**Background**
Flying schools, colleges and clubs lose training quadcopters to ponds, wet grass and clumsy landings. They need a low-priced, radio-controlled training quadcopter with a sealed hull, bought ready to fly from a catalogue. We mould small plastic goods and have an assembly bench.

**Goals**
- 310 mm between opposite motors.
- Carry a 100 g load, such as a small camera, where it stays dry on landing.
- Lift at least twice its laden weight, so that an instructor can recover a trainee's mistake.
- Hover for 10 minutes without the load, with a fifth of the battery left.
- Answer a standard six-channel 2.4 GHz transmitter at 200 m.
- Fly in rain. After ditching in calm water, laden or not, float and keep the electronics dry for 10 minutes.
- Let a trainee change the battery without tools in two minutes.
- Let a school technician replace a motor or any of the electronics with hand tools.

**Constraints**
- Take-off mass with the load below 900 g, the limit of the class that the schools fly in.
- Stand with its propellers on in a storage bay 500 mm square and 125 mm high.
- Take ten times its laden weight under one motor, as in a bad landing, without breaking the hull.
- Work from 0 to 40 °C.
- 2,000 a year. Cost matters more than finish or top speed.
- Our moulds open in one straight line, without sliding cores. Assembly is by hand, by a few people.

**Design reasoning**

**What the numbers ask for**

I budget 700 g empty and 800 g laden, or 7.9 N. Hover then takes 1.7 N a rotor empty and 2 N laden, and full thrust must pass 3.9 N a rotor. A bad landing puts about 80 N under one motor. Water sets the layout: every joint in the hull is a possible leak, yet battery, electronics and motors must all come out.

**The largest propeller that fits**

Motors 310 mm apart on the diagonal are 219 mm apart along the sides. A 9 inch propeller (229 mm) would overlap its neighbour. An 8 inch one, 206 mm over its tips, leaves 13 mm. A 7 inch one at the same 9,500 rpm would give (7/8)^4 of the thrust, about 3.4 N, which is under the target.

A stock 2208 outrunner of 1,200 rpm per volt gives about 0.008 N m an ampere. At 11 A it delivers 0.08 N m and an estimated 5.8 N of thrust; laden hover needs about 0.027 N m. The propeller is driven directly. A collet grips the 3 mm shaft and must pass 0.08 / 0.0015 = 53 N by friction. A clip under the lower bearing holds the rotor down against 6.5 N on a fresh battery.

For hover, 1.7 N on a 206 mm disc needs 8 W in theory. At 40 % overall efficiency that is 20 W, or 80 W for four. Ten minutes with a fifth left takes 17 Wh. I choose three cells of 2,200 mAh, 24 Wh, for about 14 minutes. At 30C the pack can give 66 A, against 44 A at full throttle.

**One glued hull, one round hatch**

Two shells screwed together on a gasket would open everything, but the seam round body and arms is about 1.3 m long. At a screw every 40 mm that is over 30 screws, and a trainee will leave some loose. I glue the shells for good and open only a round hatch, whose seal is 82 x π = 258 mm long. The price is that a cracked hull is replaced whole, and that battery and electronics must pass a 76 mm opening.

The seam is a tapered lap: a 4 mm lip on the lower shell stands inside the upper one, with 0.2 mm for glue. Water that reaches the seam still has to climb the lip.

**Moulded shells**

Thermoformed shells need cheaper tools, but the hull holds 24 threaded inserts, and each would want a glued-in boss: 48,000 a year. Injection-moulded ABS brings bosses, ribs and lap in one shot, and it glues and paints well. Walls are 1.5 mm, thickening to 2.4 mm at the seam.

The arm is narrowest 104 mm from the centre, at about 31 x 37 mm. As a box with 1.5 mm walls it has a section modulus near 2,000 mm³. A landing load of 80 N at 51 mm gives 2 MPa, against some 40 MPa for ABS. There, handling and moulding set the wall, not flight.

Everything releases in a straight pull except the latches' screw holes, which lean 15.5 degrees with the dome. Those are drilled in a jig.

**Shutting the hatch by hand**

A screwed lid would need a mould that unwinds, and loose screws get lost in grass. Four swivel latches stay on the hull and free the lid with a quarter turn. The seal is a 3 mm silicone sponge ring squeezed by 0.8 mm. At 0.1 N/mm it pushes with 26 N, or 6.4 N a latch. A solid rubber ring would push much harder for the same squeeze and bow the lid.

Each latch turns on a brass bush, so its screw can be tight while the latch stays free. An O-ring under it, squeezed by 0.35 mm, presses it against the screw's head with an estimated 20 N and keeps it where it is set.

A closed hull that warms by 10 K gains 3.4 kPa. Inside the seal that is 18 N on the lid, on top of the seal's 26 N; cooling in a pond would suck water in. A membrane patch in the deck, sheltered under one motor, lets air through.

**Getting battery and boards through 76 mm**

A common long pack of about 105 mm would leave 2 mm at each end between the walls of the 114 mm waist, with no room to swing. I take the short form, 78 x 34 x 28 mm. Sliding in at 31 degrees, it needs 28 / sin 31° = 54 mm of opening, plus 6 mm for the depth of the rim. The hatch offers 68 mm at the pack's width.

Speed controllers often sit in the arms, but glued arms can't be reached. All four lie under a round 72 mm power board, which drops flat through the hatch with 2 mm to spare all round. They are rated at 20 A for 11 A, because no outside air cools them. A tray of 2 mm laminate above the board carries the battery, with the flight controller on foam beside it. Four screws release the tray and board. Ribs in the lower shell hold both ends of the pack.

**Motors outside, leads through the deck**

With the motors on top of the arms, no shaft crosses the hull. Each sits on a stock cross plate with four M3 screws on a 34 mm circle. Its three leads enter through a silicone seal 12 mm above the seam. The slot under the seal, 12.2 x 6 mm, passes the motor's 11.5 x 5.1 mm plug, so a motor is changed through the slot and the hatch. Motors, leads and controllers are all alike; the board's copper crosses two phases for the two clockwise rotors, and keyed plugs keep each motor's phases in order.

**Standing low**

Height over the propeller nuts is 106 mm. The 19 mm left in the storage bay is too little for useful legs, so the hull stands on four rubber pads under the belly. Rocked towards an arm, it touches the floor again at about 9 degrees, with the propellers still over 40 mm up. The load goes on the lid, in the 104 mm between opposite discs.

**Radio and wiring**

ABS lets 2.4 GHz through, so the aerial is a film stuck under the hatch ledge, 18.6 mm above the seam and so above the water. The battery's plug is the isolator. Motor leads hang with some slack in the arms.

**Assembly and service**

Inserts, vent and stop pads go into the open shells, which are then glued, painted and tested for leaks with air at 10 kPa. Power board, tray and receiver follow through the hatch, then motors, propellers, battery and lid. Service runs the same way backwards.

**Check against the brief**

- Motor spacing: met, 310 mm.
- Storage bay: met, 425 mm square over the discs and 106 mm high, against 500 and 125 mm.
- Mass: met on the estimate, 800 g laden against 900 g; the outside switch, the guards and the load's mount must fit into the difference.
- Load: 100 g has a dry place on the lid, 68 mm above the ground; its adhesive mount isn't in the model yet, and has to be chosen and tested.
- Lift: 4 x 5.8 / 7.9 = 2.9 times the laden weight by estimate; thrust to be tested.
- Hover: about 14 minutes by estimate; to be tested.
- Range: to be tested.
- Rain and ditching: to be tested. The hull displaces an estimated 0.79 litres up to the seam, so laden it floats with the seam at the waterline and relies on glue and lip. Upside down it relies on the hatch seal, wire seals and vent as well, so the test must cover both ways up.
- Battery change: no tools needed; the two minutes are to be tested.
- Replacing motors and electronics: met for motors and whole boards, through hatch and deck slots; peeling off the taped receiver and aerial is to be tried, and a single speed controller has to be unsoldered. I therefore sell the power board as a spare with its four controllers on it, though a school then pays for four when one fails.
- Bad landing: 2 MPa in the arm's neck; the stress in the pod's 1.5 mm floor and in the body round the hatch has still to be worked out, and impact on the pod and seam to be tested.
- Temperature: about 4 W in hover should warm the inside by under 10 K; to be tested at 40 °C. At 0 °C the pack must still give 17 of its 24 Wh, which isn't shown and needs a cold discharge test.
- Straight-pull moulds: met, with the leaning holes drilled and the soft wire seals stretched out over their 0.7 mm beads.
- Cost, and the hand assembly of 2,000 a year: not costed; both must be before moulds are ordered.

Some weak spots stay open. The motor bearings are only shielded, and want drying and oil after a ditching; the motor's maker must be asked for sealed stainless ones. The gutter round the lid has no drain and can't be wiped before opening, as it lies under the lid's rim behind a 0.3 mm gap. Only a 2 mm coaming keeps its water from the electronics, so it needs a drain: an open groove across the hull's top to its side, with the wall carried on beneath it, as a plain hole would lead into the hull. There is no outside switch, and the propellers have no guards, so safety rests on the transmitter's kill switch and on arming only at low throttle. That isn't enough for a trainee who turns the latches between the rotors with the battery plugged in, and here the design misses a need: before release the hull must have a sealed outside switch that keeps the motors dead, turned off before the latches are opened and on only after they are shut. Its place has still to be worked out, as the deck is flat enough for a seal only under the discs, where no hand should go. So have the way in for its leads, a plug that lets a school replace it, and a circuit that cuts the throttle lines but doesn't drop the craft over one bad contact. The model that follows has no such switch. It has no guards either, as rings round the discs would bar the battery's slanting way in; removable ones must be designed.

design.py (build123d, millimetres) builds the pieces and their assembly, and ends with product, the parts list, where each made piece names the folder of its shop programs. Its other words: bodies: what moves as one, the first standing still; joins: how the copies of a body hold; joints: a tree, each at 0 in the pose drawn; after: joints that move first; holds_by: the pair that keeps a setting, or hand, or load; cables: drawn only; order: each copy with the way it comes from, and how far; show: about six seconds of the product at work; comes_out: pulls right out; in_place: wound, tied or threaded where it sits; yearly: how many are made in a year; spec: the ratings, loads, sizes and flows of such a product; drives: what moves each axis; tools: tool points with their payload; balances: it walks, flies, swims or balances. Part 1 of 2:

FILE: design.py
import functools
import math

from build123d import *


# ---------------------------------------------------------------- layout
MOTOR_R = 155  # hull centre to each rotor axis
ARMS = (45, 135, 225, 315)  # front right, front left, rear left, rear right
BLADE_ANGLES = (131, 52, 136, 48)
LATCH_ANGLES = (19, 6, 2, 0)

# ---------------------------------------------------------------- hull; heights count from the seam
WAIST = 57  # centre to the hollow between two arms
TIP = 180  # centre to the end of an arm
ARM_EDGE = [(70, 21.2), (104, 15.3), (130, 20.1), (152, 24.6), (171, 18.3)]  # along the arm, half width
UPPER_SHOULDER = (10, 11, 11, 9.5, 6, 4.8, 5)  # width of the rounded edge at the waist, each of those places and the tip
LOWER_SHOULDER = (12, 11.5, 11, 12, 13, 13, 13)
SHOULDER_CURVE = [(0, 0), (0.02, 0.45), (0.06, 0.9), (0.55, 0.97), (1, 1)]  # in and up, as parts of the shoulder's width and height
DECK = 12  # flat top of the arms
CROWN = 29  # top of the dome
DOME_RADIUS = 180
DOME_KNEE = 59  # where the dome turns into the hollow that runs out on the arms
BELLY = 36
BELLY_FLAT = 45
BELLY_RADIUS = 150
BELLY_KNEE = 93
POD = 18  # depth under the motors
WALL = 1.5
CORNER = WALL / 2  # radius inside the corners of the hatch's well
RIM = 2.4  # wall at the seam
SKIRT = 1  # the upper shell's share of the lap
LAP = 4  # height of the lower shell's lip
GLUE_GAP = 0.2  # takes up a tenth of a per cent of difference in the two shells' shrinkage
RIB = 0.9  # at its edge
RIB_DRAFT = 0.5
DRAFT = 1
DECK_RIBS = (80, 104)  # along the arm
DECK_RIB_Z = 7.5
POD_RIB_Z = -9
FOOT_D, FOOT_H, FOOT_R, FOOT_SINK = 10, 3, 38, 0.3
SEAM_Z = BELLY + FOOT_H - FOOT_SINK

# ---------------------------------------------------------------- hatch and latches
LID_D = 86
LID_GAP = 0.3
LID_PROUD = 0.2  # lid and latches stand this far over the dome, so that the latches swing clear of it
LID_WALL = 1.8
LID_ROUND = (3, 0.6)  # how wide and how deep its rim rounds off, for the latches to ride up
LID_Z = 22.3  # the lid's sealing face
SPIGOT_WALL, SPIGOT_H, SPIGOT_GAP = 1.2, 3, 0.4
OPENING_D = 76
SEAL_BORE, SEAL_CORD, SEAL_GAP = 79, 3, 2.2  # sponge ring squeezed by 27 %: about 26 N in all, under which the lid bows by less than 0.1
COAMING_GAP = 0.2  # under the lid; the coaming is its stop, and the edge that it tips over when its rim is pressed
LEDGE_Z = LID_Z - SEAL_GAP
LATCH_R = 48
LATCH_TILT = math.degrees(math.asin(LATCH_R / DOME_RADIUS))  # square to the dome
LATCH_D, LATCH_TIP_W, LATCH_TIP_CORNER, LATCH_REACH, LATCH_T = 7.6, 3.2, 1, 11.5, 2.6
LATCH_PRESS = 9.5  # pivot to where the keel bears, inside the seal
LATCH_KEEL, LATCH_RAMP = 1, 20  # width of the keel and slope of the flanks beside it; they ride onto a lid that stands 1 high, and the seal lifts it 0.8
LATCH_FOOT_D, LATCH_BORE = 7, 4.2
LATCH_SCREW = 8
LATCH_BOSS_D, LATCH_BOSS_IN, LATCH_BOSS_Z, LATCH_HOLE = 8.4, 1, 13, 7.2
LATCH_BOSS_ROOT = 1.5  # radius that blends the boss into the deck, and keeps the wall under the washer's seat
WASHER_BORE, WASHER_CORD, WASHER_GAP = 4, 1.5, 1.15  # O-ring 4 x 1.5 under each latch, squeezed by 23 %: 20 N and about 0.05 N m of friction
WASHER_SEAT_D, SEAT_DRAFT = 7.4, LATCH_TILT + 2
BUSH_D, BUSH_BORE, BUSH_L = WASHER_BORE, 3.1, LATCH_T + WASHER_GAP  # the screw tightens on the bush, and the latch turns on it
M3, M3_CLEAR = 3, 3.2
INSERT_D, INSERT_L, INSERT_FLOOR = 4, 5, 1.5  # the hole that a heat-set insert M3 takes, and the room under it

# ---------------------------------------------------------------- motor plate and wire seal
PLATE_T = 2
PLATE_CIRCLE = 34
PLATE_ARM = 8
PLATE_EYE, PLATE_FILLET = 7, 9
PLATE_SCREW = 8
MOTOR_HOLES = [(8, 0), (0, 9.5), (-8, 0), (0, -9.5)]  # 16 x 19 M3 pattern of 22 mm outrunners
SUNK_CONE_D, SUNK_HEAD_D, MOTOR_SCREW = 6.3, 5.5, 6  # ISO 7046 M3
SINK_D = 6.6  # sinks the heads clear of the deck
BOSS_D, BOSS_H = 7.4, 7.7
SEAT_RIB_H = 6
ENTRY_R = 126  # hull centre to the wire seal
ENTRY_FLANGE, ENTRY_FLANGE_T = (14.5, 9.5), 1.2
ENTRY_SLOT, ENTRY_CORNER = (12.2, 6), 2  # passes the motor's plug
ENTRY_GRIP = 0.6  # the seal's neck is this much fuller than the slot
ENTRY_BEAD, ENTRY_BEAD_T = 1, 1.5
PHASE_D, PHASE_PITCH = 1.5, 2.4
PHASE_HOLE = 1.3  # the seal grips each lead
DRAIN, DRAIN_DEEP = (23, 3), 0.5  # a groove under each plate empties its eye
VENT_OFF, VENT_HOLE, VENT_D, VENT_T = 11, 2.5, 10, 0.3  # breather in the deck, sheltered under the front right motor

# ---------------------------------------------------------------- motor 2208; heights count from its base
BELL_D = 27.5
BASE_D, BASE_H = 27, 4
TUBE_D, TUBE_TOP = 10, 18
SHAFT_D, SHAFT_PROUD = 3, 9
BEARING_D, BEARING_W, BEARING_Z, INNER_RING_D = 8, 4, 1.3, 4.4  # 693ZZ
CLIP_D, CLIP_T, CLIP_GROOVE, SHIM_T = 6, 0.6, 2.3, 0.3  # DIN 6799 2.3
STATOR_D, STACK, STACK_Z, SLOTS = 22, 8, 7.5, 12
TOOTH, SHOE, SLOT_MOUTH, YOKE_D = 1.4, 0.7, 1.4, 12.4
COIL_W, COIL_END = 3.1, 1.4
POLES, MAGNET_W, AIR_GAP, FLUX_T = 14, 4.2, 0.25, 1
FLUX_Z, FLUX_TOP = 5, 17.5
BELL_TOP, BELL_HUB_D, BELL_WINDOW_D, SPOKES, SPOKE_W = 22, 10, 23.5, 5, 2.2
LEAD_Z, LEAD_RISE, LEAD_ROOT = 2.2, 15, 11  # where the leads leave the base, and their slope
SLEEVE, SLEEVE_L, SLEEVE_WALL = (6.3, 2.4), 11.5, 0.25

# ---------------------------------------------------------------- propeller and its adapter
M5, M5_PITCH = 5, 0.8
COLLET_D, COLLET_TAPER, COLLET_L, COLLET_Z = 7.5, 10, 22.5, 22.5  # half angle of the taper
COLLET_LAND, COLLET_BORE_L, COLLET_THREAD = 0.5, 9.5, 9
SLIT_W, SLIT_L = 0.6, 9
CONE_D, CONE_FOOT_D, CONE_H, CONE_BORE, CONE_UP, CONE_RIM = 11, 9, 7, 5.2, 1, 3
SERRATIONS, SERRATION_DEEP = 12, 0.3
EDGE_BREAK = 0.3
HUB_D, HUB_H, HUB_BORE = 12, 7, 5.1
PROP_D = 206  # 8 inch, over the tips' corners
PROP_PITCH = 114  # 4.5 inch
ROOT_SLOPE = 0.5  # steepest rise of a section
BLADE = [(4, -2.6, 3.8, 3), (12, -0.4, 7.9, 3), (21, -0.1, 10.4, 2.7), (30, -2.8, 12, 2.3), (42, -6.6, 13.1, 2), (56, -8.7, 13.3, 1.8),
         (70, -9.1, 12.3, 1.6), (86, -7.9, 9.5, 1.3), (105, -4.2, 4.2, 1)]  # radius, trailing edge, leading edge, thickness
BLADE_EDGE, BLADE_Z, CAMBER, TIP_RAKE, TIP_CORNER = 0.7, 1.2, 0.04, 20, -4.3
PROP_WASHER_D, PROP_WASHER_BORE, PROP_WASHER_T = 10, 5.3, 1  # ISO 7089 M5
NUT_D, NUT_H, NUT_BARREL, NUT_POINT_D, NUT_OGIVE = 10, 15, 4, 0.8, 24
NUT_THREAD, NUT_DRILL, NUT_DRILL_L = 7.8, 4.2, 9.2
TOMMY_D, TOMMY_Z = 2, 9.4
CONE_Z = COLLET_Z + CONE_UP
PROP_Z = CONE_Z + CONE_H
NUT_Z = PROP_Z + HUB_H + PROP_WASHER_T

# ---------------------------------------------------------------- inside, all fitted through the hatch; x lies along the battery, toward the nose
BOARD_T = 1.6
POWER_D, POWER_Z, POWER_PLAY = 72, -27, 0.3  # the round power board drops through the hatch flat
POWER_NOTCH = (3, 1.6)  # depth and width; a rib in it clocks the board
POSTS = (25, 41)
STANDOFF_D, STANDOFF_H = 6, 3
TRAY_T, TRAY_SCREW, TRAY_CORNER = 2, 12, 2.5
TRAY_Z = POWER_Z + BOARD_T + STANDOFF_H
TRAY_BED, TRAY_WING_W, TRAY_WING_Y, TRAY_GUSSET, TRAY_EAR_Y = 62, 27, 51, 8.5, -24.2
TRAY_WINDOW = (14, 5.4)  # round the link's socket
PACK, PACK_CORNER, PACK_X = (78, 34, 28), 3, -3  # set back, so that its nose swings 2.5 clear of the hatch
PAD, PAD_T = (60, PACK[1]), 1.5
PACK_Z = TRAY_Z + TRAY_T + PAD_T
PACK_PLAY, STOP_H, CHEEK_H = 0.4, 6.5, 10  # the cradle round each end of the pack, and how far up the pack it reaches
STOP_PAD, STOP_PAD_T = (30, 6), 2
STRAP_W, STRAP_T, STRAP_SLOT = 15, 1.2, (16, 2.4)
XT60 = dict(body=(15.6, 8.2), high=15.5, grip=8, cap=7, poles=2, pitch=7.2, pin=4.3, hole=4.5, key=2.4)  # AMASS XT60H; the cap covers its solder cups
MR30 = dict(body=(11.5, 5.1), high=9, grip=4.5, cap=4.5, poles=3, pitch=3.5, pin=1.7, hole=1.9, key=1.6)  # AMASS MR30
XT_WALL, XT_TAIL, XT_CORNER = 0.7, 2.6, 1
PLUG_GRIP = 0.01  # a plug is this much fuller than its socket on each side
INLET_AT = (0, -29.4)
OUTLETS = (42, 49)  # four motor sockets at the corners of this rectangle, inside the hatch's opening
ESC, ESC_GRID = (25, 13, 4.5), (35, 16)  # under the power board, away from the battery
ESC_PINS, ESC_PIN_D, ESC_HOLE = (21.4, 4.3), 1.3, 1.5  # two rows of three: plus, throttle and minus, and the phases
TAPE_T, PAD_CORNER = 1, 2
ESC_TAPE = (18, 12)
GH_PITCH, GH_ENDS, GH_DEEP, GH_HIGH, GH_GRIP, GH_WALL = 1.25, 4.5, 4.2, 4, 2.5, 0.6  # JST GH, top entry
LINK_POLES, SIGNAL_POLES = 7, 3
LINK_AT = (-2, 23.1)  # on the power board
FLIGHT_BOARD, FLIGHT_NOTCH, FLIGHT_CORNER, FLIGHT_Y = (36, 27), (4, 8), 1.5, 38.5  # the notches clear two motor sockets
DAMPER, DAMPER_T, DAMPER_Y = (26, 20), 4, 40.5
FLIGHT_Z = TRAY_Z + TRAY_T + DAMPER_T
SUPPLY_AT, RADIO_AT, SERVICE_AT = (LINK_AT[0], -9.7), (-9.3, -2.8), (9.3, -10.2)  # on the flight controller, all reached through the hatch
USB, USB_MOUTH = (7.5, 2.5, 5), (6.9, 1.85)  # USB Micro-B, top entry
BRACKET_Y, BRACKET_W, BRACKET_Z, BRACKET_STAYS = 46.8, 27, 5.5, 20  # a web under the deck that carries the receiver
RECEIVER, RECEIVER_Z, RECEIVER_PORT, RECEIVER_COAX = (14, 25, 5), 11, 7.5, -9
RECEIVER_TAPE = (10, RECEIVER[1] - 1)
UFL_D, UFL_H, UFL_CRIMP = 2, 1.2, 3  # U.FL
AERIAL, AERIAL_FEED, AERIAL_R = (6.4, 15.4, 0.2), (2, 3, 1.6), 41.4
AERIAL_LAND = 22  # degrees of the ledge that stay flat for it
BATTERY_WIRE, SIGNAL_WIRE, AERIAL_WIRE = 3.4, 0.8, 1.1  # 14 AWG, 28 AWG, coax
BEND = 3.3  # a lead's bend radius in diameters
SAG_R, SAG_Z = 80, -20  # the motor leads' slack

BELOW = (Align.CENTER, Align.CENTER, Align.MAX)
ABOVE = (Align.CENTER, Align.CENTER, Align.MIN)


def tan(degrees):
    return math.tan(math.radians(degrees))


def turned(points):
    """A solid of revolution about z through (radius, height) points."""
    with BuildPart() as body:
        with BuildSketch(Plane.XZ):
            Polygon(*points, align=None)
        revolve(axis=Axis.Z)
    return body.part


def ring(outer, bore, z0, z1):
    return turned([(bore / 2, z0), (outer / 2, z0), (outer / 2, z1), (bore / 2, z1)])


def peg(d, z_end, z_root, draft=DRAFT):
    """A drafted boss or core pin, d across at its free end."""
    return turned([(0, z_end), (d / 2, z_end), (d / 2 + abs(z_root - z_end) * tan(draft), z_root), (0, z_root)])


def rib(length, z_edge, z_root):
    """A drafted rib that runs along y."""
    root = RIB / 2 + abs(z_root - z_edge) * tan(RIB_DRAFT)
    with BuildPart() as web:
        with BuildSketch(Plane.XZ):
            Polygon((-RIB / 2, z_edge), (RIB / 2, z_edge), (root, z_root), (-root, z_root), align=None)
        extrude(amount=length / 2, both=True)
    return web.part


def on_arms(*places):
    """Places given along x, on all four arms."""
    return [Rot(0, 0, arm) * place for arm in ARMS for place in places]


def grid(across, along):
    """The corners of a rectangle in the bay, in the order of the arms."""
    return [(x * across / 2, y * along / 2) for x, y in ((1, -1), (1, 1), (-1, 1), (-1, -1))]


# ================================================================ the hull's skin
def swell(side):
    """Dome (side 1) or belly (-1): flat radius, height, crown radius, angle at the knee, hollow radius, where it runs out, and the height there."""
    flat, top, radius, knee, level = (0, CROWN, DOME_RADIUS, DOME_KNEE, DECK) if side > 0 else (BELLY_FLAT, BELLY, BELLY_RADIUS, BELLY_KNEE, POD)
    angle = math.asin((knee - flat) / radius)
    hollow = (top - level) / (1 - math.cos(angle)) - radius
    return flat, top, radius, angle, hollow, knee + hollow * math.sin(angle), level


def height(r, side=1, wall=0):
    """How far the dome or the belly stands off the seam at radius r."""
    flat, top, radius, angle, hollow, foot, level = swell(side)
    if r <= flat + (radius - wall) * math.sin(angle):
        return top - radius + math.sqrt((radius - wall) ** 2 - max(r - flat, 0) ** 2)
    return level + hollow - math.sqrt((hollow + wall) ** 2 - max(foot - r, 0) ** 2)


def crown_arc(inner, outer, side=1, wall=0, datum=0):
    """The arc of the dome or the belly between two radii."""
    flat, top, radius = swell(side)[:3]
    first, last = sorted(side * math.degrees(math.acos((r - flat) / (radius - wall))) for r in (inner, outer))
    return CenterArc((flat, side * (top - radius) - datum), radius - wall, first, last - first, mode=Mode.PRIVATE)


@functools.cache
def stations(count=18):
    """All round the hull: a point of the outline, the way inward, and the widths of the upper and lower shoulder."""
    waist = WAIST / math.sqrt(2)
    points = [Vector(p) for p in ((waist, waist), *ARM_EDGE, (TIP, 0))]
    edge = Edge.make_spline(points, [Vector(1, -1).normalized(), Vector(0, -1)], scale=False)
    marks = [0, *(edge.param_at_point(p) for p in points[1:-1]), 1]
    widths = Edge.make_spline([Vector(m, u, w) for m, u, w in zip(marks, UPPER_SHOULDER, LOWER_SHOULDER)], [Vector(1, 0, 0)] * 2, parameters=marks, scale=False)
    curve = widths.geom_adaptor()
    half = [(edge @ (k / count), (edge % (k / count)).rotate(Axis.Z, -90), Vector(curve.Value(k / count))) for k in range(count + 1)]
    flip = lambda v: Vector(v.X, -v.Y)
    arm = [(flip(p), flip(n), w) for p, n, w in half[:-1]] + half[:0:-1]
    return [(p.rotate(Axis.Z, a), n.rotate(Axis.Z, a), w.Y, w.Z) for a in ARMS for p, n, w in arm]


def loop(points):
    """A smooth closed line through the points, with one edge for each arm."""
    count = len(points)
    each, way = count // len(ARMS), lambda k: (8 * (points[(k + 1) % count] - points[k - 1]) - (points[(k + 2) % count] - points[k - 2])) / 12
    return Wire([Edge.make_spline((points + points)[k:k + each + 1], [way(k), way((k + each) % count)], parameters=list(range(each + 1)), scale=False) for k in range(0, count, each)])


@functools.cache
def skin(side, wall=0):
    """Half of the hull as one solid; with wall, the room inside it, which runs past the seam."""
    rim, past = (RIM, LAP + 0.3 if side < 0 else 1) if wall else (0, 0)
    curve = Edge.make_bezier(*SHOULDER_CURVE)
    steps = [curve @ 0 - (curve % 0) * (0.3 if past > LAP else 0.2), *(curve @ (k / 8) for k in range(9)), curve @ 1 + (curve % 1) * 0.2]
    rings = []
    for step in steps:
        plan = [p + n * (rim + ((upper if side > 0 else lower) - rim) * step.X) for p, n, upper, lower in stations()]
        rings.append(loop([Vector(p.X, p.Y, side * step.Y * height(p.length, side, wall)) for p in plan]))
    flat, top, radius, angle, hollow, foot, level = swell(side)
    at = lambda r: (r, side * height(r, side, wall))
    knee, beyond, start = flat + (radius - wall) * math.sin(angle), TIP + 10, flat or OPENING_D / 4  # the crown itself is the lid's
    with BuildPart() as disc:
        with BuildSketch(Plane.XZ):
            with BuildLine():
                add(crown_arc(start, knee, side, wall))
                ThreePointArc(at(knee), at((knee + foot) / 2), at(foot))
                Polyline(at(foot), at(beyond), (beyond, -side * past), (0, -side * past), (0, at(start)[1]), at(start))
            make_face()
        revolve(axis=Axis.Z)
    return min(disc.solid().rotate(Axis.Z, 10).split(Shell.make_loft(rings), Keep.ALL), key=lambda s: s.bounding_box().size.X)


def lap(inset, high):
    """The plate that forms the lip, or the rebate that takes it."""
    return Solid.make_loft([loop([p + n * (inset + z * tan(3)) + Vector(0, 0, z) for p, n, _, _ in stations()]) for z in (0, high)], ruled=True)


MOTOR_PLACE = Location((MOTOR_R, 0, DECK), (0, 0, -45))  # the plate's arms lie at 45 degrees to the hull's
PLATE_HOLES = [place.position for place in PolarLocations(PLATE_CIRCLE / 2, 4).local_locations]
LATCH_PLACE = Location((LATCH_R, 0, height(LATCH_R) + LID_PROUD), (0, LATCH_TILT, 0))
ENTRY_PLACE = Location((ENTRY_R, 0, DECK), (0, 0, 90))
VENT_PLACE = Rot(0, 0, ARMS[0]) * Pos(MOTOR_R, VENT_OFF, DECK)
BAY = Rot(0, 0, 90)


@functools.cache
def upper_outside():
    """The upper skin with the hatch recess, the latch washers' seats, the wire slots, the drains, the breather and the holes of the motors' inserts."""
    lid, seal, opening, coaming = LID_D / 2 + LID_GAP, SEAL_BORE / 2, OPENING_D / 2, LID_Z - COAMING_GAP
    with BuildPart() as body:
        add(skin(1))
        with BuildSketch(Plane.XZ) as recess:
            Polygon((0, LEDGE_Z - WALL), (opening, LEDGE_Z - WALL), (opening + 0.1, coaming - EDGE_BREAK), (opening + 0.1 + EDGE_BREAK, coaming), (seal - EDGE_BREAK, coaming), (seal, coaming - EDGE_BREAK),
                    (seal, LEDGE_Z), (lid, LEDGE_Z), (lid + 0.15, CROWN + 1), (0, CROWN + 1), align=None)
            fillet(recess.vertices().group_by(Axis.Y)[1], CORNER)  # both sides of the gutter's floor
        revolve(axis=Axis.Z, mode=Mode.SUBTRACT)
        with Locations(*on_arms(*(MOTOR_PLACE * Pos(p) for p in PLATE_HOLES))):
            add(peg(INSERT_D - 0.12, -INSERT_L - INSERT_FLOOR, 0, RIB_DRAFT), mode=Mode.SUBTRACT)
        with Locations(*on_arms(LATCH_PLACE)):
            add(peg(WASHER_SEAT_D, -WASHER_GAP, 1, SEAT_DRAFT), mode=Mode.SUBTRACT)
        with BuildSketch(*on_arms(ENTRY_PLACE)):
            RectangleRounded(*ENTRY_SLOT, ENTRY_CORNER)
        with BuildSketch(VENT_PLACE):
            Circle(VENT_HOLE / 2)
        extrude(amount=-WALL, mode=Mode.SUBTRACT)
        with BuildSketch(*on_arms(Pos(MOTOR_R, 0, DECK))):
            SlotOverall(*DRAIN)
        extrude(amount=-DRAIN_DEEP, mode=Mode.SUBTRACT)
    return body.part


def hatch_well():
    """The hatch's recess as seen from inside the hull: rounded at its foot, blended into the deck, and with a flat land for the aerial."""
    wall, under, deck = LID_D / 2 + LID_GAP + WALL, LEDGE_Z - WALL, lambda r: (r, height(r, 1, WALL))
    root, beyond = wall + (deck(wall)[1] - under) * tan(DRAFT), wall + WALL
    with BuildPart() as well:
        with BuildSketch(Plane.XZ) as section:
            with BuildLine():
                Polyline(deck(beyond), (beyond, CROWN), (0, CROWN), (0, under), (wall, under), deck(root))
                add(crown_arc(root, beyond, 1, WALL))
            make_face()
            fillet(section.vertices().sort_by_distance((wall, under))[0], CORNER + WALL)
            fillet(section.vertices().sort_by_distance(deck(root))[0], CORNER)
        revolve(axis=Axis.Z)
        with BuildSketch(BAY * Rot(0, 0, -AERIAL_LAND / 2) * Plane.XZ.location):
            Polygon((0, under), (wall, under), deck(root), align=None)
        revolve(axis=Axis.Z, revolution_arc=AERIAL_LAND)
    return well.part


@functools.cache
def upper_room():
    """The room under the upper shell, round its ledge, bosses, ribs and the receiver's bracket."""
    with BuildPart() as room:
        add(skin(1, WALL))
        with Locations(*on_arms(Pos(LATCH_R - LATCH_BOSS_IN, 0))):
            add(peg(LATCH_BOSS_D, LATCH_BOSS_Z, CROWN), mode=Mode.SUBTRACT)
        fillet(room.edges(Select.NEW).filter_by(lambda edge: edge.bounding_box().min.Z > LEDGE_Z - WALL), LATCH_BOSS_ROOT)
        add(hatch_well(), mode=Mode.SUBTRACT)
        with Locations(*on_arms(*(MOTOR_PLACE * Pos(p) for p in PLATE_HOLES))):
            add(peg(BOSS_D, -BOSS_H, 0), mode=Mode.SUBTRACT)
        for turn in (0, 90):
            with Locations(*on_arms(MOTOR_PLACE * Rot(0, 0, turn))):
                add(rib(WAIST, -SEAT_RIB_H, 0), mode=Mode.SUBTRACT)
        with Locations(*on_arms(*(Pos(r, 0) for r in DECK_RIBS))):
            add(rib(WAIST, DECK_RIB_Z, LID_Z), mode=Mode.SUBTRACT)
        with Locations(BAY * Location((0, BRACKET_Y), 90)):
            add(rib(BRACKET_W, BRACKET_Z, CROWN), mode=Mode.SUBTRACT)
        with Locations(*(BAY * Pos(side * BRACKET_STAYS / 2, (BRACKET_Y + WAIST) / 2) for side in (1, -1))):
            add(rib(WAIST - BRACKET_Y, BRACKET_Z, CROWN), mode=Mode.SUBTRACT)
        add(lap(SKIRT, LAP + GLUE_GAP))
    return room.part


def make_upper_shell():
    with BuildPart() as shell:
        add(upper_outside())
        add(upper_room(), mode=Mode.SUBTRACT)
        with Locations(*on_arms(LATCH_PLACE)):
            add(turned([(0, 0), (INSERT_D / 2, 0), (INSERT_D / 2, -LATCH_HOLE), (0, -LATCH_HOLE - INSERT_D / 2 / tan(59))]), mode=Mode.SUBTRACT)  # drilled for the insert
    return shell.part


@functools.cache
def lower_outside():
    """The lower skin with the seats of the landing pads."""
    with BuildPart() as body:
        add(skin(-1))
        with Locations(*on_arms(Pos(FOOT_R, 0, -BELLY))):
            add(peg(FOOT_D + 0.4, FOOT_SINK, -1, 10), mode=Mode.SUBTRACT)
    return body.part


STOP_X = PACK[0] / 2 + PACK_PLAY + STOP_PAD_T  # the pack's middle to the face of each stop


def cradle(stop):
    """Ribs round one end of the pack, tied to the hull's wall: a stop at that x, its stay, and two cheeks whose ends centre the power board."""
    cheek = PACK[1] / 2 + PACK_PLAY + RIB / 2
    start = math.sqrt((POWER_D / 2 + POWER_PLAY) ** 2 - (cheek - RIB / 2) ** 2)
    with BuildPart() as ribs:
        with Locations((stop + RIB / 2, 0)):
            add(rib(2 * cheek, PACK_Z + STOP_H, -BELLY))
        add(stay(stop + RIB / 2, WAIST, PACK_Z + STOP_H))
        with Locations((0, cheek), (0, -cheek)):
            add(stay(start, WAIST + 2, PACK_Z + CHEEK_H))
    return ribs.part


def stay(start, end, top):
    """A rib of the lower shell that runs along x, with draft on its free end too."""
    with BuildPart() as web:
        with Locations(Location(((start + end) / 2, 0), 90)):
            add(rib(end - start, top, -BELLY))
        split(bisect_by=Plane((start, 0, -BELLY), z_dir=(1, 0, -tan(DRAFT))))
    return web.part


@functools.cache
def lower_room():
    """The room in the lower shell, round its posts, the battery's cradles, the power board's key and the ribs."""
    with BuildPart() as room:
        add(skin(-1, WALL))
        for end in (1, -1):
            with Locations(BAY * Rot(0, 0, 90 - 90 * end)):
                add(cradle(STOP_X + end * PACK_X), mode=Mode.SUBTRACT)
        with Locations(BAY):
            add(stay(POWER_D / 2 - POWER_NOTCH[0] + POWER_PLAY, STOP_X + PACK_X + RIB / 2, POWER_Z + BOARD_T), mode=Mode.SUBTRACT)
        with Locations(*on_arms(Pos(MOTOR_R, 0))):
            add(rib(WAIST, POD_RIB_Z, -BELLY), mode=Mode.SUBTRACT)
        with Locations(*(BAY * Pos(*p, POWER_Z) for p in grid(*POSTS))):
            add(peg(BOSS_D, 0, -BELLY - POWER_Z), mode=Mode.SUBTRACT)
            add(peg(INSERT_D - 0.12, -INSERT_L - INSERT_FLOOR, 0, RIB_DRAFT))
    return room.part


def make_lower_shell():
    with BuildPart() as shell:
        add(lower_outside())
        add(lap(SKIRT + GLUE_GAP, LAP))
        add(lower_room(), mode=Mode.SUBTRACT)
    return shell.part


# ================================================================ hatch
def make_hatch_lid():
    edge, outer = LID_D / 2, OPENING_D / 2 - SPIGOT_GAP
    inner, foot, datum = outer - SPIGOT_WALL, -SPIGOT_H, LID_Z - LID_PROUD
    top, under = (lambda r: (r, height(r) - datum)), (lambda r: (r, height(r, 1, LID_WALL) - datum))
    wide, deep = LID_ROUND
    rim = (edge - 0.05, top(edge)[1] - deep)
    with BuildPart() as lid:
        with BuildSketch(Plane.XZ):
            with BuildLine():
                crown = crown_arc(0, edge - wide, datum=datum)
                add(crown)
                TangentArc(top(edge - wide), rim, tangent=-(crown % 0))
                Polyline(rim, (edge, 0), (outer, 0), (outer - 0.05, foot + EDGE_BREAK), (outer - EDGE_BREAK, foot), (inner + 0.1, foot), under(inner))
                add(crown_arc(0, inner, 1, LID_WALL, datum))
                Line(under(0), top(0))
            make_face()
        revolve(axis=Axis.Z)
    return lid.part


def latch_outline():
    hub, tip = LATCH_D / 2, LATCH_TIP_W / 2
    lean = math.asin(hub / math.hypot(LATCH_REACH, tip)) - math.atan(tip / LATCH_REACH)
    left, right = ((hub * math.sin(lean), way * hub * math.cos(lean)) for way in (1, -1))
    with BuildSketch() as outline:
        with BuildLine():
            ThreePointArc(left, (-hub, 0), right)
            Polyline(right, (LATCH_REACH, -tip), (LATCH_REACH, tip), left)
        make_face()
        fillet(outline.vertices().group_by(Axis.X)[-1], LATCH_TIP_CORNER)
    return outline.sketch


def make_latch():
    keel = Plane((LATCH_PRESS / 2, 0, 0), x_dir=(0, 1, 0), z_dir=(1, 0, -LATCH_PRESS / DOME_RADIUS))  # tangent to the lid where it bears
    flank = (LATCH_D - LATCH_KEEL / 2) * tan(LATCH_RAMP)
    with BuildPart() as latch:
        extrude(Pos(0, 0, LATCH_T) * latch_outline(), amount=2 * LATCH_T, dir=(0, 0, -1))
        fillet(latch.edges().group_by(Axis.Z)[-1], EDGE_BREAK)
        with BuildSketch(keel):
            Polygon((-LATCH_D, -LATCH_D), (LATCH_D, -LATCH_D), (LATCH_D, flank), (LATCH_KEEL / 2, 0), (-LATCH_KEEL / 2, 0), (-LATCH_D, flank), align=None)
        extrude(amount=LATCH_REACH, both=True, mode=Mode.SUBTRACT)
        Cylinder(LATCH_FOOT_D / 2, LATCH_T - EDGE_BREAK, align=ABOVE)
        Hole(LATCH_BORE / 2)
    return latch.part


def make_latch_bush():
    return ring(BUSH_D, BUSH_BORE, 0, BUSH_L)


def o_ring(bore, cord):
    with BuildPart() as seal:
        Torus((bore + cord) / 2, cord / 2)
    return seal.part


def make_latch_washer():
    return o_ring(WASHER_BORE, WASHER_CORD)


def make_hatch_seal():
    return o_ring(SEAL_BORE, SEAL_CORD)


def make_vent():
    return turned([(0, -VENT_T), (VENT_D / 2, -VENT_T), (VENT_D / 2, 0), (0, 0)])


# ================================================================ motor mount
def plate_outline():
    with BuildSketch() as outline:
        for turn in (0, 90):
            SlotCenterToCenter(PLATE_CIRCLE, PLATE_ARM, rotation=turn)
        fillet(outline.vertices().filter_by(lambda v: Vector(v).length < PLATE_ARM), PLATE_FILLET)
    return outline.sketch


def make_motor_plate():
    with BuildPart() as plate:
        extrude(plate_outline(), amount=PLATE_T)
        Hole(PLATE_EYE / 2)  # clears the shaft's end
        with Locations(*PLATE_HOLES):
            Hole(M3_CLEAR / 2)
        with Locations(*(Location(p, (180, 0, 0)) for p in MOTOR_HOLES)):
            CounterSinkHole(M3_CLEAR / 2, SINK_D / 2, counter_sink_angle=90)
    return plate.part


def make_wire_seal():
    neck = [size + ENTRY_GRIP for size in ENTRY_SLOT]
    with BuildPart() as seal:
        with BuildSketch():
            SlotOverall(*ENTRY_FLANGE)
        extrude(amount=ENTRY_FLANGE_T)
        fillet(seal.edges().group_by(Axis.Z)[-1], 0.8)
        with BuildSketch():
            RectangleRounded(*neck, ENTRY_CORNER + ENTRY_GRIP / 2)
        extrude(amount=-WALL)
        with BuildSketch(Plane.XY.offset(-WALL)):
            RectangleRounded(*(size + 2 * ENTRY_BEAD for size in ENTRY_SLOT), ENTRY_CORNER + ENTRY_BEAD)
        extrude(amount=-ENTRY_BEAD_T)
        chamfer(seal.edges().group_by(Axis.Z)[0], ENTRY_BEAD + 0.1)
        with GridLocations(PHASE_PITCH, 0, 3, 1):
            Hole(PHASE_HOLE / 2)
    return seal.part


# ================================================================ motor, bought as one unit
LEAD_PLACE = Rot(0, 0, 225) * Location((LEAD_ROOT, 0, LEAD_Z), (0, -LEAD_RISE, 0))  # x runs along the leads


def make_motor_base():
    seat, top = BEARING_Z + BEARING_W, TUBE_TOP - BEARING_W
    with BuildPart() as base:
        add(turned([(BEARING_D / 2, 0), (BASE_D / 2 - 1.5, 0), (BASE_D / 2, 1.5), (BASE_D / 2, BASE_H), (YOKE_D / 2 - 0.5, BASE_H), (YOKE_D / 2 - 0.5, STACK_Z), (TUBE_D / 2, STACK_Z), (TUBE_D / 2, TUBE_TOP),
                    (BEARING_D / 2, TUBE_TOP), (BEARING_D / 2, top), (BEARING_D / 2 - 0.7, top), (BEARING_D / 2 - 0.7, seat), (BEARING_D / 2, seat)]))
        with PolarLocations(BASE_D / 3, 3, -45, 270):
            Cylinder(2.6, BASE_H, align=ABOVE, mode=Mode.SUBTRACT)  # air holes
        with Locations(*MOTOR_HOLES):
            Cylinder(M3 / 2, BASE_H, align=ABOVE, mode=Mode.SUBTRACT)
        with BuildSketch(LEAD_PLACE * Plane.YZ.location):
            RectangleRounded(*SLEEVE, 0.3)
        extrude(amount=BASE_H, mode=Mode.SUBTRACT)
    return base.part


def make_lead_sleeve():
    with BuildPart() as sleeve:
        with BuildSketch(Plane.YZ):
            SlotOverall(*SLEEVE)
            SlotOverall(*(size - 2 * SLEEVE_WALL for size in SLEEVE), mode=Mode.SUBTRACT)
        extrude(amount=SLEEVE_L)
    return sleeve.part


def make_motor_stator():
    with BuildPart() as stator:
        with BuildSketch(Plane.XY.offset(STACK_Z)):
            Circle(STATOR_D / 2)
            Circle(STATOR_D / 2 - SHOE, mode=Mode.SUBTRACT)
            with PolarLocations(STATOR_D / 2, SLOTS, 180 / SLOTS):
                Rectangle(3 * SHOE, SLOT_MOUTH, mode=Mode.SUBTRACT)
            with PolarLocations((STATOR_D - SHOE) / 4, SLOTS):
                Rectangle((STATOR_D - SHOE) / 2, TOOTH)
            Circle(YOKE_D / 2)
            Circle(TUBE_D / 2, mode=Mode.SUBTRACT)
        extrude(amount=STACK)
    return stator.part


def make_motor_winding():
    root, end = YOKE_D / 2 + 0.1, STATOR_D / 2 - SHOE - 0.2
    with BuildPart() as winding:
        with BuildSketch(*(Rot(0, 0, k * 360 / SLOTS) * Pos(root, 0, STACK_Z + STACK / 2) * Plane.YZ.location for k in range(SLOTS))):
            RectangleRounded(COIL_W, STACK + 2 * COIL_END, 1.2)
            Rectangle(TOOTH, STACK, mode=Mode.SUBTRACT)
        extrude(amount=end - root)
        add(ring(YOKE_D + 3, YOKE_D + 1, STACK_Z - COIL_END - 0.6, STACK_Z - COIL_END + 0.4))  # the wires from coil to coil
    return winding.part


def make_bearing_outer():  # with balls and shields in one
    return turned([(INNER_RING_D / 2 + 0.1, 0.2), (BEARING_D / 2 - 0.7, 0.2), (BEARING_D / 2 - 0.7, 0), (BEARING_D / 2, 0), (BEARING_D / 2, BEARING_W),
                   (BEARING_D / 2 - 0.7, BEARING_W), (BEARING_D / 2 - 0.7, BEARING_W - 0.2), (INNER_RING_D / 2 + 0.1, BEARING_W - 0.2)])


def make_bearing_inner():
    return ring(INNER_RING_D, SHAFT_D, 0, BEARING_W)


def make_motor_bell():
    rim, spigot, under = BELL_D / 2, BELL_D / 2 - FLUX_T, TUBE_TOP + 1.2
    with BuildPart() as bell:
        add(turned([(SHAFT_D / 2, TUBE_TOP), (INNER_RING_D / 2, TUBE_TOP), (INNER_RING_D / 2 + 1, under), (spigot - 2.5, under), (spigot - 1, FLUX_TOP), (spigot - 1, FLUX_TOP - 1.2), (spigot, FLUX_TOP - 1.2), (spigot, FLUX_TOP),
                    (rim, FLUX_TOP), (rim, under), (rim - 3.5, BELL_TOP - 1), (BELL_HUB_D / 2, BELL_TOP - 1), (BELL_HUB_D / 2 - 0.7, BELL_TOP), (SHAFT_D / 2, BELL_TOP)]))
        with BuildSketch(Plane.XY.offset(FLUX_TOP + 0.1)) as windows:
            Circle(BELL_WINDOW_D / 2)
            Circle(BELL_HUB_D / 2 + 0.5, mode=Mode.SUBTRACT)
            with PolarLocations(rim / 2, SPOKES):
                Rectangle(rim, SPOKE_W, mode=Mode.SUBTRACT)
            fillet(windows.vertices(), 0.8)
        extrude(amount=BELL_TOP, mode=Mode.SUBTRACT)
    return bell.part


def make_flux_ring():
    return ring(BELL_D, BELL_D - 2 * FLUX_T, FLUX_Z, FLUX_TOP)


def make_motor_magnets():
    face, back, low = STATOR_D / 2 + AIR_GAP, BELL_D / 2 - FLUX_T, STACK_Z - 0.5
    with BuildPart() as magnets:
        with BuildSketch(Plane.XY.offset(low)):
            with PolarLocations(back, POLES):
                Rectangle(2 * (back - face), MAGNET_W)
            Circle(back, mode=Mode.INTERSECT)
        extrude(amount=STACK + 1)
        add(ring(2 * back, 2 * back - 1.6, low - 0.8, low))  # the cage that spaces them
    return magnets.part


def make_motor_shaft():
    r, groove, top, clip = SHAFT_D / 2, CLIP_GROOVE / 2, BELL_TOP + SHAFT_PROUD, BEARING_Z - SHIM_T
    return turned([(0, -0.6), (r, -0.6), (r, clip - CLIP_T), (groove, clip - CLIP_T), (groove, clip), (r, clip), (r, top - EDGE_BREAK), (r - EDGE_BREAK, top), (0, top)])


def make_motor_shim():
    return ring(INNER_RING_D + 1, SHAFT_D, BEARING_Z - SHIM_T, BEARING_Z)


def make_motor_clip():
    with BuildPart() as clip:
        add(ring(CLIP_D, CLIP_GROOVE, BEARING_Z - SHIM_T - CLIP_T, BEARING_Z - SHIM_T))
        with Locations((CLIP_D / 2, 0)):
            Box(CLIP_D, CLIP_GROOVE - 0.4, CLIP_D, mode=Mode.SUBTRACT)
    return clip.part


# ================================================================ propeller and adapter, stock parts
def collet_profile():
    """Radius and height, from the threaded end to the mouth."""
    neck = COLLET_LAND + (COLLET_D - M5) / 2 / tan(COLLET_TAPER)
    return [(M5 / 2 - 0.6, COLLET_L), (M5 / 2, COLLET_L - 0.6), (M5 / 2, neck), (COLLET_D / 2, COLLET_LAND), (COLLET_D / 2, 0)]


def make_collet():
    r = SHAFT_D / 2
    with BuildPart() as collet:
        add(turned([(0, COLLET_L), *collet_profile(), (r + EDGE_BREAK, 0), (r, EDGE_BREAK), (r, COLLET_BORE_L), (0, COLLET_BORE_L + r / tan(59))]))
        Box(2 * COLLET_D, SLIT_W, SLIT_L, align=ABOVE, mode=Mode.SUBTRACT)
    return collet.part


def cone_bore():
    """Radius and height of the taper, from the mouth to where it meets the plain bore."""
    mouth = COLLET_D / 2 - (CONE_UP - COLLET_LAND) * tan(COLLET_TAPER)
    return [(mouth, 0), (CONE_BORE / 2, (mouth - CONE_BORE / 2) / tan(COLLET_TAPER))]


def cone_profile():
    return [(CONE_FOOT_D / 2, 0), (CONE_D / 2, CONE_H - CONE_RIM), (CONE_D / 2, CONE_H)]


def make_drive_cone():
    with BuildPart() as cone:
        add(turned([*cone_bore()[::-1], *cone_profile(), (CONE_BORE / 2, CONE_H)]))
        with BuildSketch(*(Rot(0, 0, k * 360 / SERRATIONS) * Pos(CONE_BORE / 2 - 0.5, 0, CONE_H) * Plane.YZ.location for k in range(SERRATIONS))):
            RegularPolygon(SERRATION_DEEP, 4)  # serrations that bite the propeller's hub
        extrude(amount=CONE_D / 2, mode=Mode.SUBTRACT)
    return cone.part


def make_prop_nut():
    with BuildPart() as nut:
        with BuildSketch(Plane.XZ):
            with BuildLine():
                Polyline((NUT_POINT_D / 2, NUT_H), (0, NUT_H), (0, NUT_DRILL_L + NUT_DRILL / 2 / tan(59)), (NUT_DRILL / 2, NUT_DRILL_L), (NUT_DRILL / 2, NUT_THREAD), (M5 / 2, NUT_THREAD),
                         (M5 / 2, 0), (NUT_D / 2, 0), (NUT_D / 2, NUT_BARREL))
                RadiusArc((NUT_D / 2, NUT_BARREL), (NUT_POINT_D / 2, NUT_H), -NUT_OGIVE)
            make_face()
        revolve(axis=Axis.Z)
        with Locations(Location((0, 0, TOMMY_Z), (90, 0, 0))):
            Cylinder(TOMMY_D / 2, NUT_D, mode=Mode.SUBTRACT)  # for the tommy bar
    return nut.part


@functools.cache
def blade_rows(count=21):
    """Radius, trailing edge, leading edge, thickness and slope at even steps along a blade."""
    curve = Edge.make_spline([Vector(row[1:]) for row in BLADE], parameters=[row[0] for row in BLADE]).geom_adaptor()
    radii = [BLADE[0][0] + (BLADE[-1][0] - BLADE[0][0]) * k / (count - 1) for k in range(count)]
    return [(r, *Vector(curve.Value(r)), (ROOT_SLOPE ** -6 + (2 * math.pi * r / PROP_PITCH) ** 6) ** (-1 / 6)) for r in radii]


def camber_line(row, part, hand):
    """The middle of a section, at that part of its chord from the trailing edge."""
    r, trailing, leading, thick, slope = row
    wide, lift = leading - trailing, (thick - BLADE[-1][3]) / 2
    return Vector(r, hand * (trailing + wide * part), BLADE_Z + lift + wide * (slope * part + 4 * CAMBER * part * (1 - part)))


def blade(hand):
    sections = []
    for row in blade_rows():
        parts = [k / 8 for k in range(9)]
        half = [Vector(0, 0, BLADE_EDGE + (row[3] - BLADE_EDGE) * 2.6 * p * (1 - p * p)) / 2 for p in parts]
        back, face = ([camber_line(row, p, hand) + h * way for p, h in zip(parts, half)] for way in (1, -1))
        sections.append(Wire([Edge.make_spline(back, parameters=parts), Edge.make_line(back[-1], face[-1]), Edge.make_spline(face[::-1], parameters=parts), Edge.make_line(face[0], back[0])]))
    with BuildPart() as wing:
        add(Solid.make_loft(sections))
        split(bisect_by=Plane((PROP_D / 2, hand * TIP_CORNER, 0), z_dir=(1, hand * tan(TIP_RAKE), 0)), keep=Keep.BOTTOM)
    return wing.part


def propeller(hand):
    """hand 1 turns anticlockwise seen from above."""
    with BuildPart() as prop:
        Cylinder(HUB_D / 2, HUB_H, align=ABOVE)
        with PolarLocations(0, 2):
            add(blade(hand))
        Hole(HUB_BORE / 2)
    return prop.part


def make_propeller_ccw():
    return propeller(1)


def make_propeller_cw():
    return propeller(-1)


# ================================================================ tray, pads and boards
def tray_outline():
    """The battery's bed, with ears for its screws and a wing for the flight controller."""
    bed, edge, wing = TRAY_BED / 2, PACK[1] / 2, TRAY_WING_W / 2
    foot = wing + TRAY_GUSSET
    half = [(foot + edge + TRAY_EAR_Y, TRAY_EAR_Y), (foot, -edge), (bed, -edge), (bed, edge), (foot, edge), (wing, edge + TRAY_GUSSET), (wing, TRAY_WING_Y)]
    with BuildSketch() as tray:
        Polygon(*half, *((-x, y) for x, y in half[::-1]), align=None)
        fillet(tray.vertices(), TRAY_CORNER)
        with Locations(LINK_AT):
            RectangleRounded(*TRAY_WINDOW, 0.8, mode=Mode.SUBTRACT)
        with GridLocations(0, PACK[1] + STRAP_T, 1, 2):
            RectangleRounded(*STRAP_SLOT, 0.8, mode=Mode.SUBTRACT)
        with Locations(*grid(*POSTS)):
            Circle(M3_CLEAR / 2, mode=Mode.SUBTRACT)
    return tray.sketch


def make_tray():
    with BuildPart() as tray:
        extrude(tray_outline(), amount=TRAY_T)
    return tray.part


def pad(size, thick, corner=PAD_CORNER):
    with BuildPart() as sheet:
        with BuildSketch():
            RectangleRounded(*size, corner)
        extrude(amount=thick)
    return sheet.part


def make_battery_pad():
    return pad(PAD, PAD_T)


def make_damping_pad():
    return pad(DAMPER, DAMPER_T)


def make_stop_pad():
    return pad(STOP_PAD, STOP_PAD_T)


def make_controller_tape():
    return pad(ESC_TAPE, TAPE_T)


def make_receiver_tape():
    return pad(RECEIVER_TAPE, TAPE_T)


OUTLETS_AT = [Location(p, arm) for p, arm in zip(grid(*OUTLETS), ARMS)]  # each lies across its arm
ESCS_AT = [Location((*p, 0), (180, 0, 0 if p[0] > 0 else 180)) for p in grid(*ESC_GRID)]  # face down, the phases outward


def power_outline():
    with BuildSketch() as board:
        Circle(POWER_D / 2)
        with Locations((POWER_D / 2, 0)):
            SlotOverall(2 * POWER_NOTCH[0], POWER_NOTCH[1], mode=Mode.SUBTRACT)
    return board.sketch


def make_power_board():
    with BuildPart() as board:
        extrude(power_outline(), amount=BOARD_T)
        with Locations(*grid(*POSTS)):
            Hole(M3_CLEAR / 2)
        with Locations(INLET_AT), GridLocations(XT60["pitch"], 0, XT60["poles"], 1):
            Hole(XT60["hole"] / 2)
        with Locations(*OUTLETS_AT), GridLocations(MR30["pitch"], 0, MR30["poles"], 1):
            Hole(MR30["hole"] / 2)
        with Locations(*grid(*ESC_GRID)), GridLocations(*ESC_PINS, 2, 3):
            Hole(ESC_HOLE / 2)
    return board.part


def flight_outline():
    with BuildSketch() as board:
        Rectangle(*FLIGHT_BOARD)
        with Locations((0, -FLIGHT_BOARD[1] / 2)), GridLocations(FLIGHT_BOARD[0], 0, 2, 1):
            Rectangle(2 * FLIGHT_NOTCH[0], 2 * FLIGHT_NOTCH[1], mode=Mode.SUBTRACT)
        fillet(board.vertices(), FLIGHT_CORNER)
    return board.sketch


def make_flight_board():
    with BuildPart() as board:
        extrude(flight_outline(), amount=BOARD_T)
    return board.part


# ================================================================ bought electrics
def make_battery():
    with BuildPart() as pack:
        Box(*PACK, align=ABOVE)
        fillet(pack.edges(), PACK_CORNER)
        with Locations((PACK[0] / 2, PACK[1] / 5, PACK[2] / 2)):
            Box(8, 10.4, 4.4, mode=Mode.SUBTRACT)  # JST XH balance socket
    return pack.part


def make_battery_strap():
    high = PACK[2] + PAD_T + TRAY_T
    with BuildPart() as strap:
        with BuildSketch(Plane.YZ) as band:
            with Locations((0, high / 2)):
                Rectangle(PACK[1] + 2 * STRAP_T, high + 2 * STRAP_T)
                fillet(band.vertices().group_by(Axis.Y)[-1], PACK_CORNER + STRAP_T)
                fillet(band.vertices().group_by(Axis.Y)[0], STRAP_T)
            with BuildSketch(mode=Mode.SUBTRACT) as inside:
                with Locations((0, high / 2)):
                    Rectangle(PACK[1], high)
                fillet(inside.vertices().group_by(Axis.Y)[-1], PACK_CORNER)
        extrude(amount=STRAP_W / 2, both=True)
    return strap.part


def make_speed_controller():
    with BuildPart() as esc:
        Box(*ESC, align=ABOVE)
        fillet(esc.edges().filter_by(Axis.X).group_by(Axis.Z)[-1], 1.5)
        with GridLocations(*ESC_PINS, 2, 3):
            Cylinder(ESC_PIN_D / 2, TAPE_T + BOARD_T + 0.8, align=BELOW)
    return esc.part


def keyed(size, key, inset=0):
    """A connector's section, with two corners cut so that it fits one way only."""
    with BuildSketch() as section:
        Rectangle(size[0] - 2 * inset, size[1] - 2 * inset)
        chamfer(section.vertices().group_by(Axis.X)[0], key - inset / 2)
    return section.sketch


def xt_section(size, inset=0):
    with BuildSketch() as section:
        add(keyed(size["body"], size["key"], inset))
        fillet(section.vertices().group_by(Axis.X)[-1], XT_CORNER - inset)
    return section.sketch


def xt_socket(size):
    with BuildPart() as socket:
        extrude(xt_section(size), amount=size["high"])
        extrude(Pos(0, 0, size["high"] / 2) * xt_section(size, XT_WALL), amount=size["high"], mode=Mode.SUBTRACT)
        with GridLocations(size["pitch"], 0, size["poles"], 1):
            Cylinder(size["pin"] / 2, XT_TAIL, align=BELOW)
    return socket.part


def xt_plug(size):
    with BuildPart() as plug:
        extrude(xt_section(size, XT_WALL - PLUG_GRIP), amount=0.3 - size["high"] / 2, dir=(0, 0, 1))
        chamfer(plug.edges().group_by(Axis.Z)[0], 0.25)
        extrude(xt_section(size), amount=size["grip"])
        extrude(Pos(0, 0, size["grip"]) * xt_section(size, EDGE_BREAK), amount=size["cap"])
    return plug.part


def gh_size(poles):
    return GH_ENDS + (poles - 1) * GH_PITCH, GH_DEEP


def gh_socket(poles):
    with BuildPart() as socket:
        Box(*gh_size(poles), GH_HIGH, align=ABOVE)
        extrude(Pos(0, 0, GH_WALL) * keyed(gh_size(poles), 1, GH_WALL), amount=GH_HIGH, mode=Mode.SUBTRACT)
    return socket.part


def gh_plug(poles):
    with BuildPart() as plug:
        extrude(Pos(0, 0, GH_WALL - GH_HIGH) * keyed(gh_size(poles), 1, GH_WALL - PLUG_GRIP), amount=GH_HIGH - GH_WALL + GH_GRIP)
        chamfer(plug.edges().group_by(Axis.Z)[0], 0.2)
    return plug.part

def make_service_socket():
    with BuildPart() as socket:
        with BuildSketch():
            Rectangle(*USB[:2])
            chamfer(vertices().group_by(Axis.Y)[0], 0.9)
        extrude(amount=USB[2])
        with BuildSketch(Plane.XY.offset(USB[2])):
            Rectangle(*USB_MOUTH)
            chamfer(vertices().group_by(Axis.Y)[0], 0.7)
            Rectangle(5, 0.6, mode=Mode.SUBTRACT)  # tongue
        extrude(amount=-3.5, mode=Mode.SUBTRACT)
    return socket.part


def make_receiver():
    with BuildPart() as receiver:
        Box(*RECEIVER, align=ABOVE)
        fillet(receiver.edges().filter_by(Axis.Y), 1)
        extrude(Location((0, RECEIVER_PORT, RECEIVER[2] + GH_WALL - GH_HIGH), 90) * keyed(gh_size(SIGNAL_POLES), 1, GH_WALL), amount=GH_HIGH, mode=Mode.SUBTRACT)
        with Locations((0, RECEIVER_COAX, RECEIVER[2])):
            Cylinder(UFL_D / 2, UFL_H, align=ABOVE)
    return receiver.part


def make_aerial_plug():
    with BuildPart() as plug:
        Cylinder(UFL_D / 2 + 0.4, UFL_H + 0.8, align=ABOVE)
        with Locations(Location((0, 0, UFL_H), (90, 0, 0))):
            Cylinder(AERIAL_WIRE / 2 + 0.15, UFL_CRIMP, align=ABOVE)
        Cylinder(UFL_D / 2 - PLUG_GRIP, UFL_H, align=ABOVE, mode=Mode.SUBTRACT)
    return plug.part


def make_aerial():
    with BuildPart() as aerial:
        Box(*AERIAL, align=BELOW)
        Box(*AERIAL_FEED, align=BELOW)  # where the coax is soldered on
    return aerial.part


# ================================================================ standard parts
def screw(d, length, head, socket_af=0, cross_z=None):
    """head: its outline from under the head to the top."""
    top = head[-1][1]
    with BuildPart() as body:
        add(turned([(0, -length), (d / 2 - 0.35, -length), (d / 2, 0.35 - length), (d / 2, head[0][1]), *head[head[0][0] == d / 2:], (0, top)]))
        with BuildSketch(Plane.XY.offset(top)):
            if socket_af:
                RegularPolygon(socket_af / 2, 6, major_radius=False)
            else:
                Rectangle(2.8, 0.7)
                Rectangle(0.7, 2.8)
        extrude(amount=-1.2, mode=Mode.SUBTRACT)
    return body.part


def button_screw(length):  # ISO 7380 M3
    with BuildPart() as body:
        with BuildSketch(Plane.XZ):
            with BuildLine():
                Polyline((1.25, 1.65), (0, 1.65), (0, -length), (1.15, -length), (M3 / 2, 0.35 - length), (M3 / 2, 0), (2.85, 0), (2.85, 0.3))
                RadiusArc((2.85, 0.3), (1.25, 1.65), -3)
            make_face()
        revolve(axis=Axis.Z)
        with BuildSketch(Plane.XY.offset(1.65)):
            RegularPolygon(1, 6, major_radius=False)
        extrude(amount=-1.1, mode=Mode.SUBTRACT)
    return body.part


def make_plate_screw():
    return button_screw(PLATE_SCREW)


def make_tray_screw():
    return button_screw(TRAY_SCREW)


def make_latch_screw():  # ISO 4762 M3
    return screw(M3, LATCH_SCREW, [(2.75, 0), (2.75, 2.7), (2.5, 3)], 2.5)


def make_motor_screw():  # ISO 7046 M3
    return screw(M3, MOTOR_SCREW, [(M3 / 2, (M3 - SUNK_CONE_D) / 2), (SUNK_HEAD_D / 2, (SUNK_HEAD_D - SUNK_CONE_D) / 2), (SUNK_HEAD_D / 2, 0)])


def make_insert():
    return ring(INSERT_D, M3, -INSERT_L, 0)


def make_prop_washer():
    return ring(PROP_WASHER_D, PROP_WASHER_BORE, 0, PROP_WASHER_T)


def make_standoff():
    return ring(STANDOFF_D, M3_CLEAR, 0, STANDOFF_H)


def make_landing_pad():
    return turned([(0, -FOOT_H), (FOOT_D * 0.42, -FOOT_H), (FOOT_D / 2, 0), (0, 0)])


# ================================================================ where the pieces stand
HULL = Pos(0, 0, SEAM_Z)
INSIDE = HULL * BAY
ARM_PLACES = [HULL * Rot(0, 0, arm) for arm in ARMS]
PLATES = [arm * MOTOR_PLACE for arm in ARM_PLACES]
MOTORS = [plate * Pos(0, 0, PLATE_T) for plate in PLATES]
ROTORS = [Location(motor.position, (0, 0, angle)) for motor, angle in zip(MOTORS, BLADE_ANGLES)]
PIVOTS = [arm * LATCH_PLACE for arm in ARM_PLACES]
BEARING_SEATS = [motor * Pos(0, 0, z) for motor in MOTORS for z in (BEARING_Z, TUBE_TOP - BEARING_W)]
POST_TOPS = [INSIDE * Pos(*p, POWER_Z) for p in grid(*POSTS)]
POWER_TOP = INSIDE * Pos(0, 0, POWER_Z + BOARD_T)
FLIGHT_TOP = INSIDE * Pos(0, FLIGHT_Y, FLIGHT_Z + BOARD_T)
ESCS = [INSIDE * Pos(0, 0, POWER_Z) * place for place in ESCS_AT]
INLET = POWER_TOP * Pos(INLET_AT)
SOCKETS = [POWER_TOP * place for place in OUTLETS_AT]
LINKS = [POWER_TOP * Pos(LINK_AT), FLIGHT_TOP * Pos(SUPPLY_AT)]
RADIO = FLIGHT_TOP * Pos(RADIO_AT)
STOPS = [INSIDE * Pos(PACK_X, 0) * Rot(0, 0, turn) * Pos(STOP_X, 0, PACK_Z + STOP_H) * Rot(0, RIB_DRAFT - 90, 0) * Location((-STOP_PAD[1] / 2, 0), 90) for turn in (0, 180)]
BRACKET_FACE = INSIDE * Pos(0, BRACKET_Y - RIB / 2, BRACKET_Z) * Rot(90 + RIB_DRAFT, 0, 0) * Location((0, RECEIVER_Z - BRACKET_Z), 90)
RECEIVER_PLACE = BRACKET_FACE * Pos(0, 0, TAPE_T)
SIGNAL_PLUGS = [RADIO * Pos(0, 0, GH_HIGH), RECEIVER_PLACE * Location((0, RECEIVER_PORT, RECEIVER[2]), 90)]
COAX_PLUG = RECEIVER_PLACE * Pos(0, RECEIVER_COAX, RECEIVER[2])
AERIAL_PLACE = INSIDE * Pos(AERIAL_R, 0, LEDGE_Z - WALL)
FLIP = Rot(180, 0, 0)


def copies(piece, places, z=0):
    return [place * Pos(0, 0, z) * piece for place in places]


if __name__ == "__main__":
    assembly = Compound(children=[
        HULL * make_lower_shell(),  # Lower shell-1
        HULL * make_upper_shell(),  # Upper shell-1
        HULL * Pos(0, 0, LID_Z) * make_hatch_lid(),  # Hatch lid-1
        HULL * Pos(0, 0, (LEDGE_Z + LID_Z) / 2) * make_hatch_seal(),  # Hatch seal-1
        *copies(make_landing_pad(), [arm * Pos(FOOT_R, 0) for arm in ARM_PLACES], FOOT_SINK - BELLY),  # Landing pad
        *copies(make_insert(), [plate * Pos(p) for plate in PLATES for p in PLATE_HOLES] + [pivot * Pos(0, 0, -WASHER_GAP) for pivot in PIVOTS] + POST_TOPS),  # Insert
        HULL * VENT_PLACE * Pos(0, 0, -WALL) * make_vent(),  # Vent-1
        *copies(make_latch_bush(), PIVOTS, -WASHER_GAP),  # Latch bush
        *copies(make_latch_washer(), PIVOTS, -WASHER_GAP / 2),  # Latch washer
        *copies(make_latch(), [pivot * Rot(0, 0, 180 + angle) for pivot, angle in zip(PIVOTS, LATCH_ANGLES)]),  # Latch
        *copies(make_latch_screw(), PIVOTS, LATCH_T),  # Latch screw
        *copies(make_wire_seal(), [arm * ENTRY_PLACE for arm in ARM_PLACES]),  # Wire seal
        *copies(make_motor_plate(), PLATES),  # Motor plate
        *copies(make_plate_screw(), [motor * Pos(p) for motor in MOTORS for p in PLATE_HOLES]),  # Plate screw
        *copies(make_motor_screw(), [plate * Pos(p) * FLIP for plate in PLATES for p in MOTOR_HOLES], (SUNK_CONE_D - SINK_D) / 2),  # Motor screw
        *copies(make_motor_base(), MOTORS),  # Motor base
        *copies(make_motor_stator(), MOTORS),  # Motor stator
        *copies(make_motor_winding(), MOTORS),  # Motor winding
        *copies(make_lead_sleeve(), [motor * LEAD_PLACE for motor in MOTORS]),  # Motor lead sleeve
        *copies(make_bearing_outer(), BEARING_SEATS),  # Motor bearing outer ring
        *copies(make_bearing_inner(), BEARING_SEATS),  # Motor bearing inner ring
        *copies(make_motor_shaft(), ROTORS),  # Motor shaft
        *copies(make_motor_shim(), ROTORS),  # Motor shim
        *copies(make_motor_clip(), ROTORS),  # Motor clip
        *copies(make_motor_bell(), ROTORS),  # Motor bell
        *copies(make_flux_ring(), ROTORS),  # Motor flux ring
        *copies(make_motor_magnets(), ROTORS),  # Motor magnets
        *copies(make_collet(), ROTORS, COLLET_Z),  # Collet
        *copies(make_drive_cone(), ROTORS, CONE_Z),  # Drive cone
        *copies(make_propeller_ccw(), ROTORS[0::2], PROP_Z),  # Propeller CCW
        *copies(make_propeller_cw(), ROTORS[1::2], PROP_Z),  # Propeller CW
        *copies(make_prop_washer(), ROTORS, PROP_Z + HUB_H),  # Propeller washer
        *copies(make_prop_nut(), ROTORS, NUT_Z),  # Propeller nut
        INSIDE * Pos(0, 0, TRAY_Z) * make_tray(),  # Tray-1
        *copies(make_tray_screw(), POST_TOPS, TRAY_Z + TRAY_T - POWER_Z),  # Tray screw
        *copies(make_standoff(), POST_TOPS, BOARD_T),  # Standoff
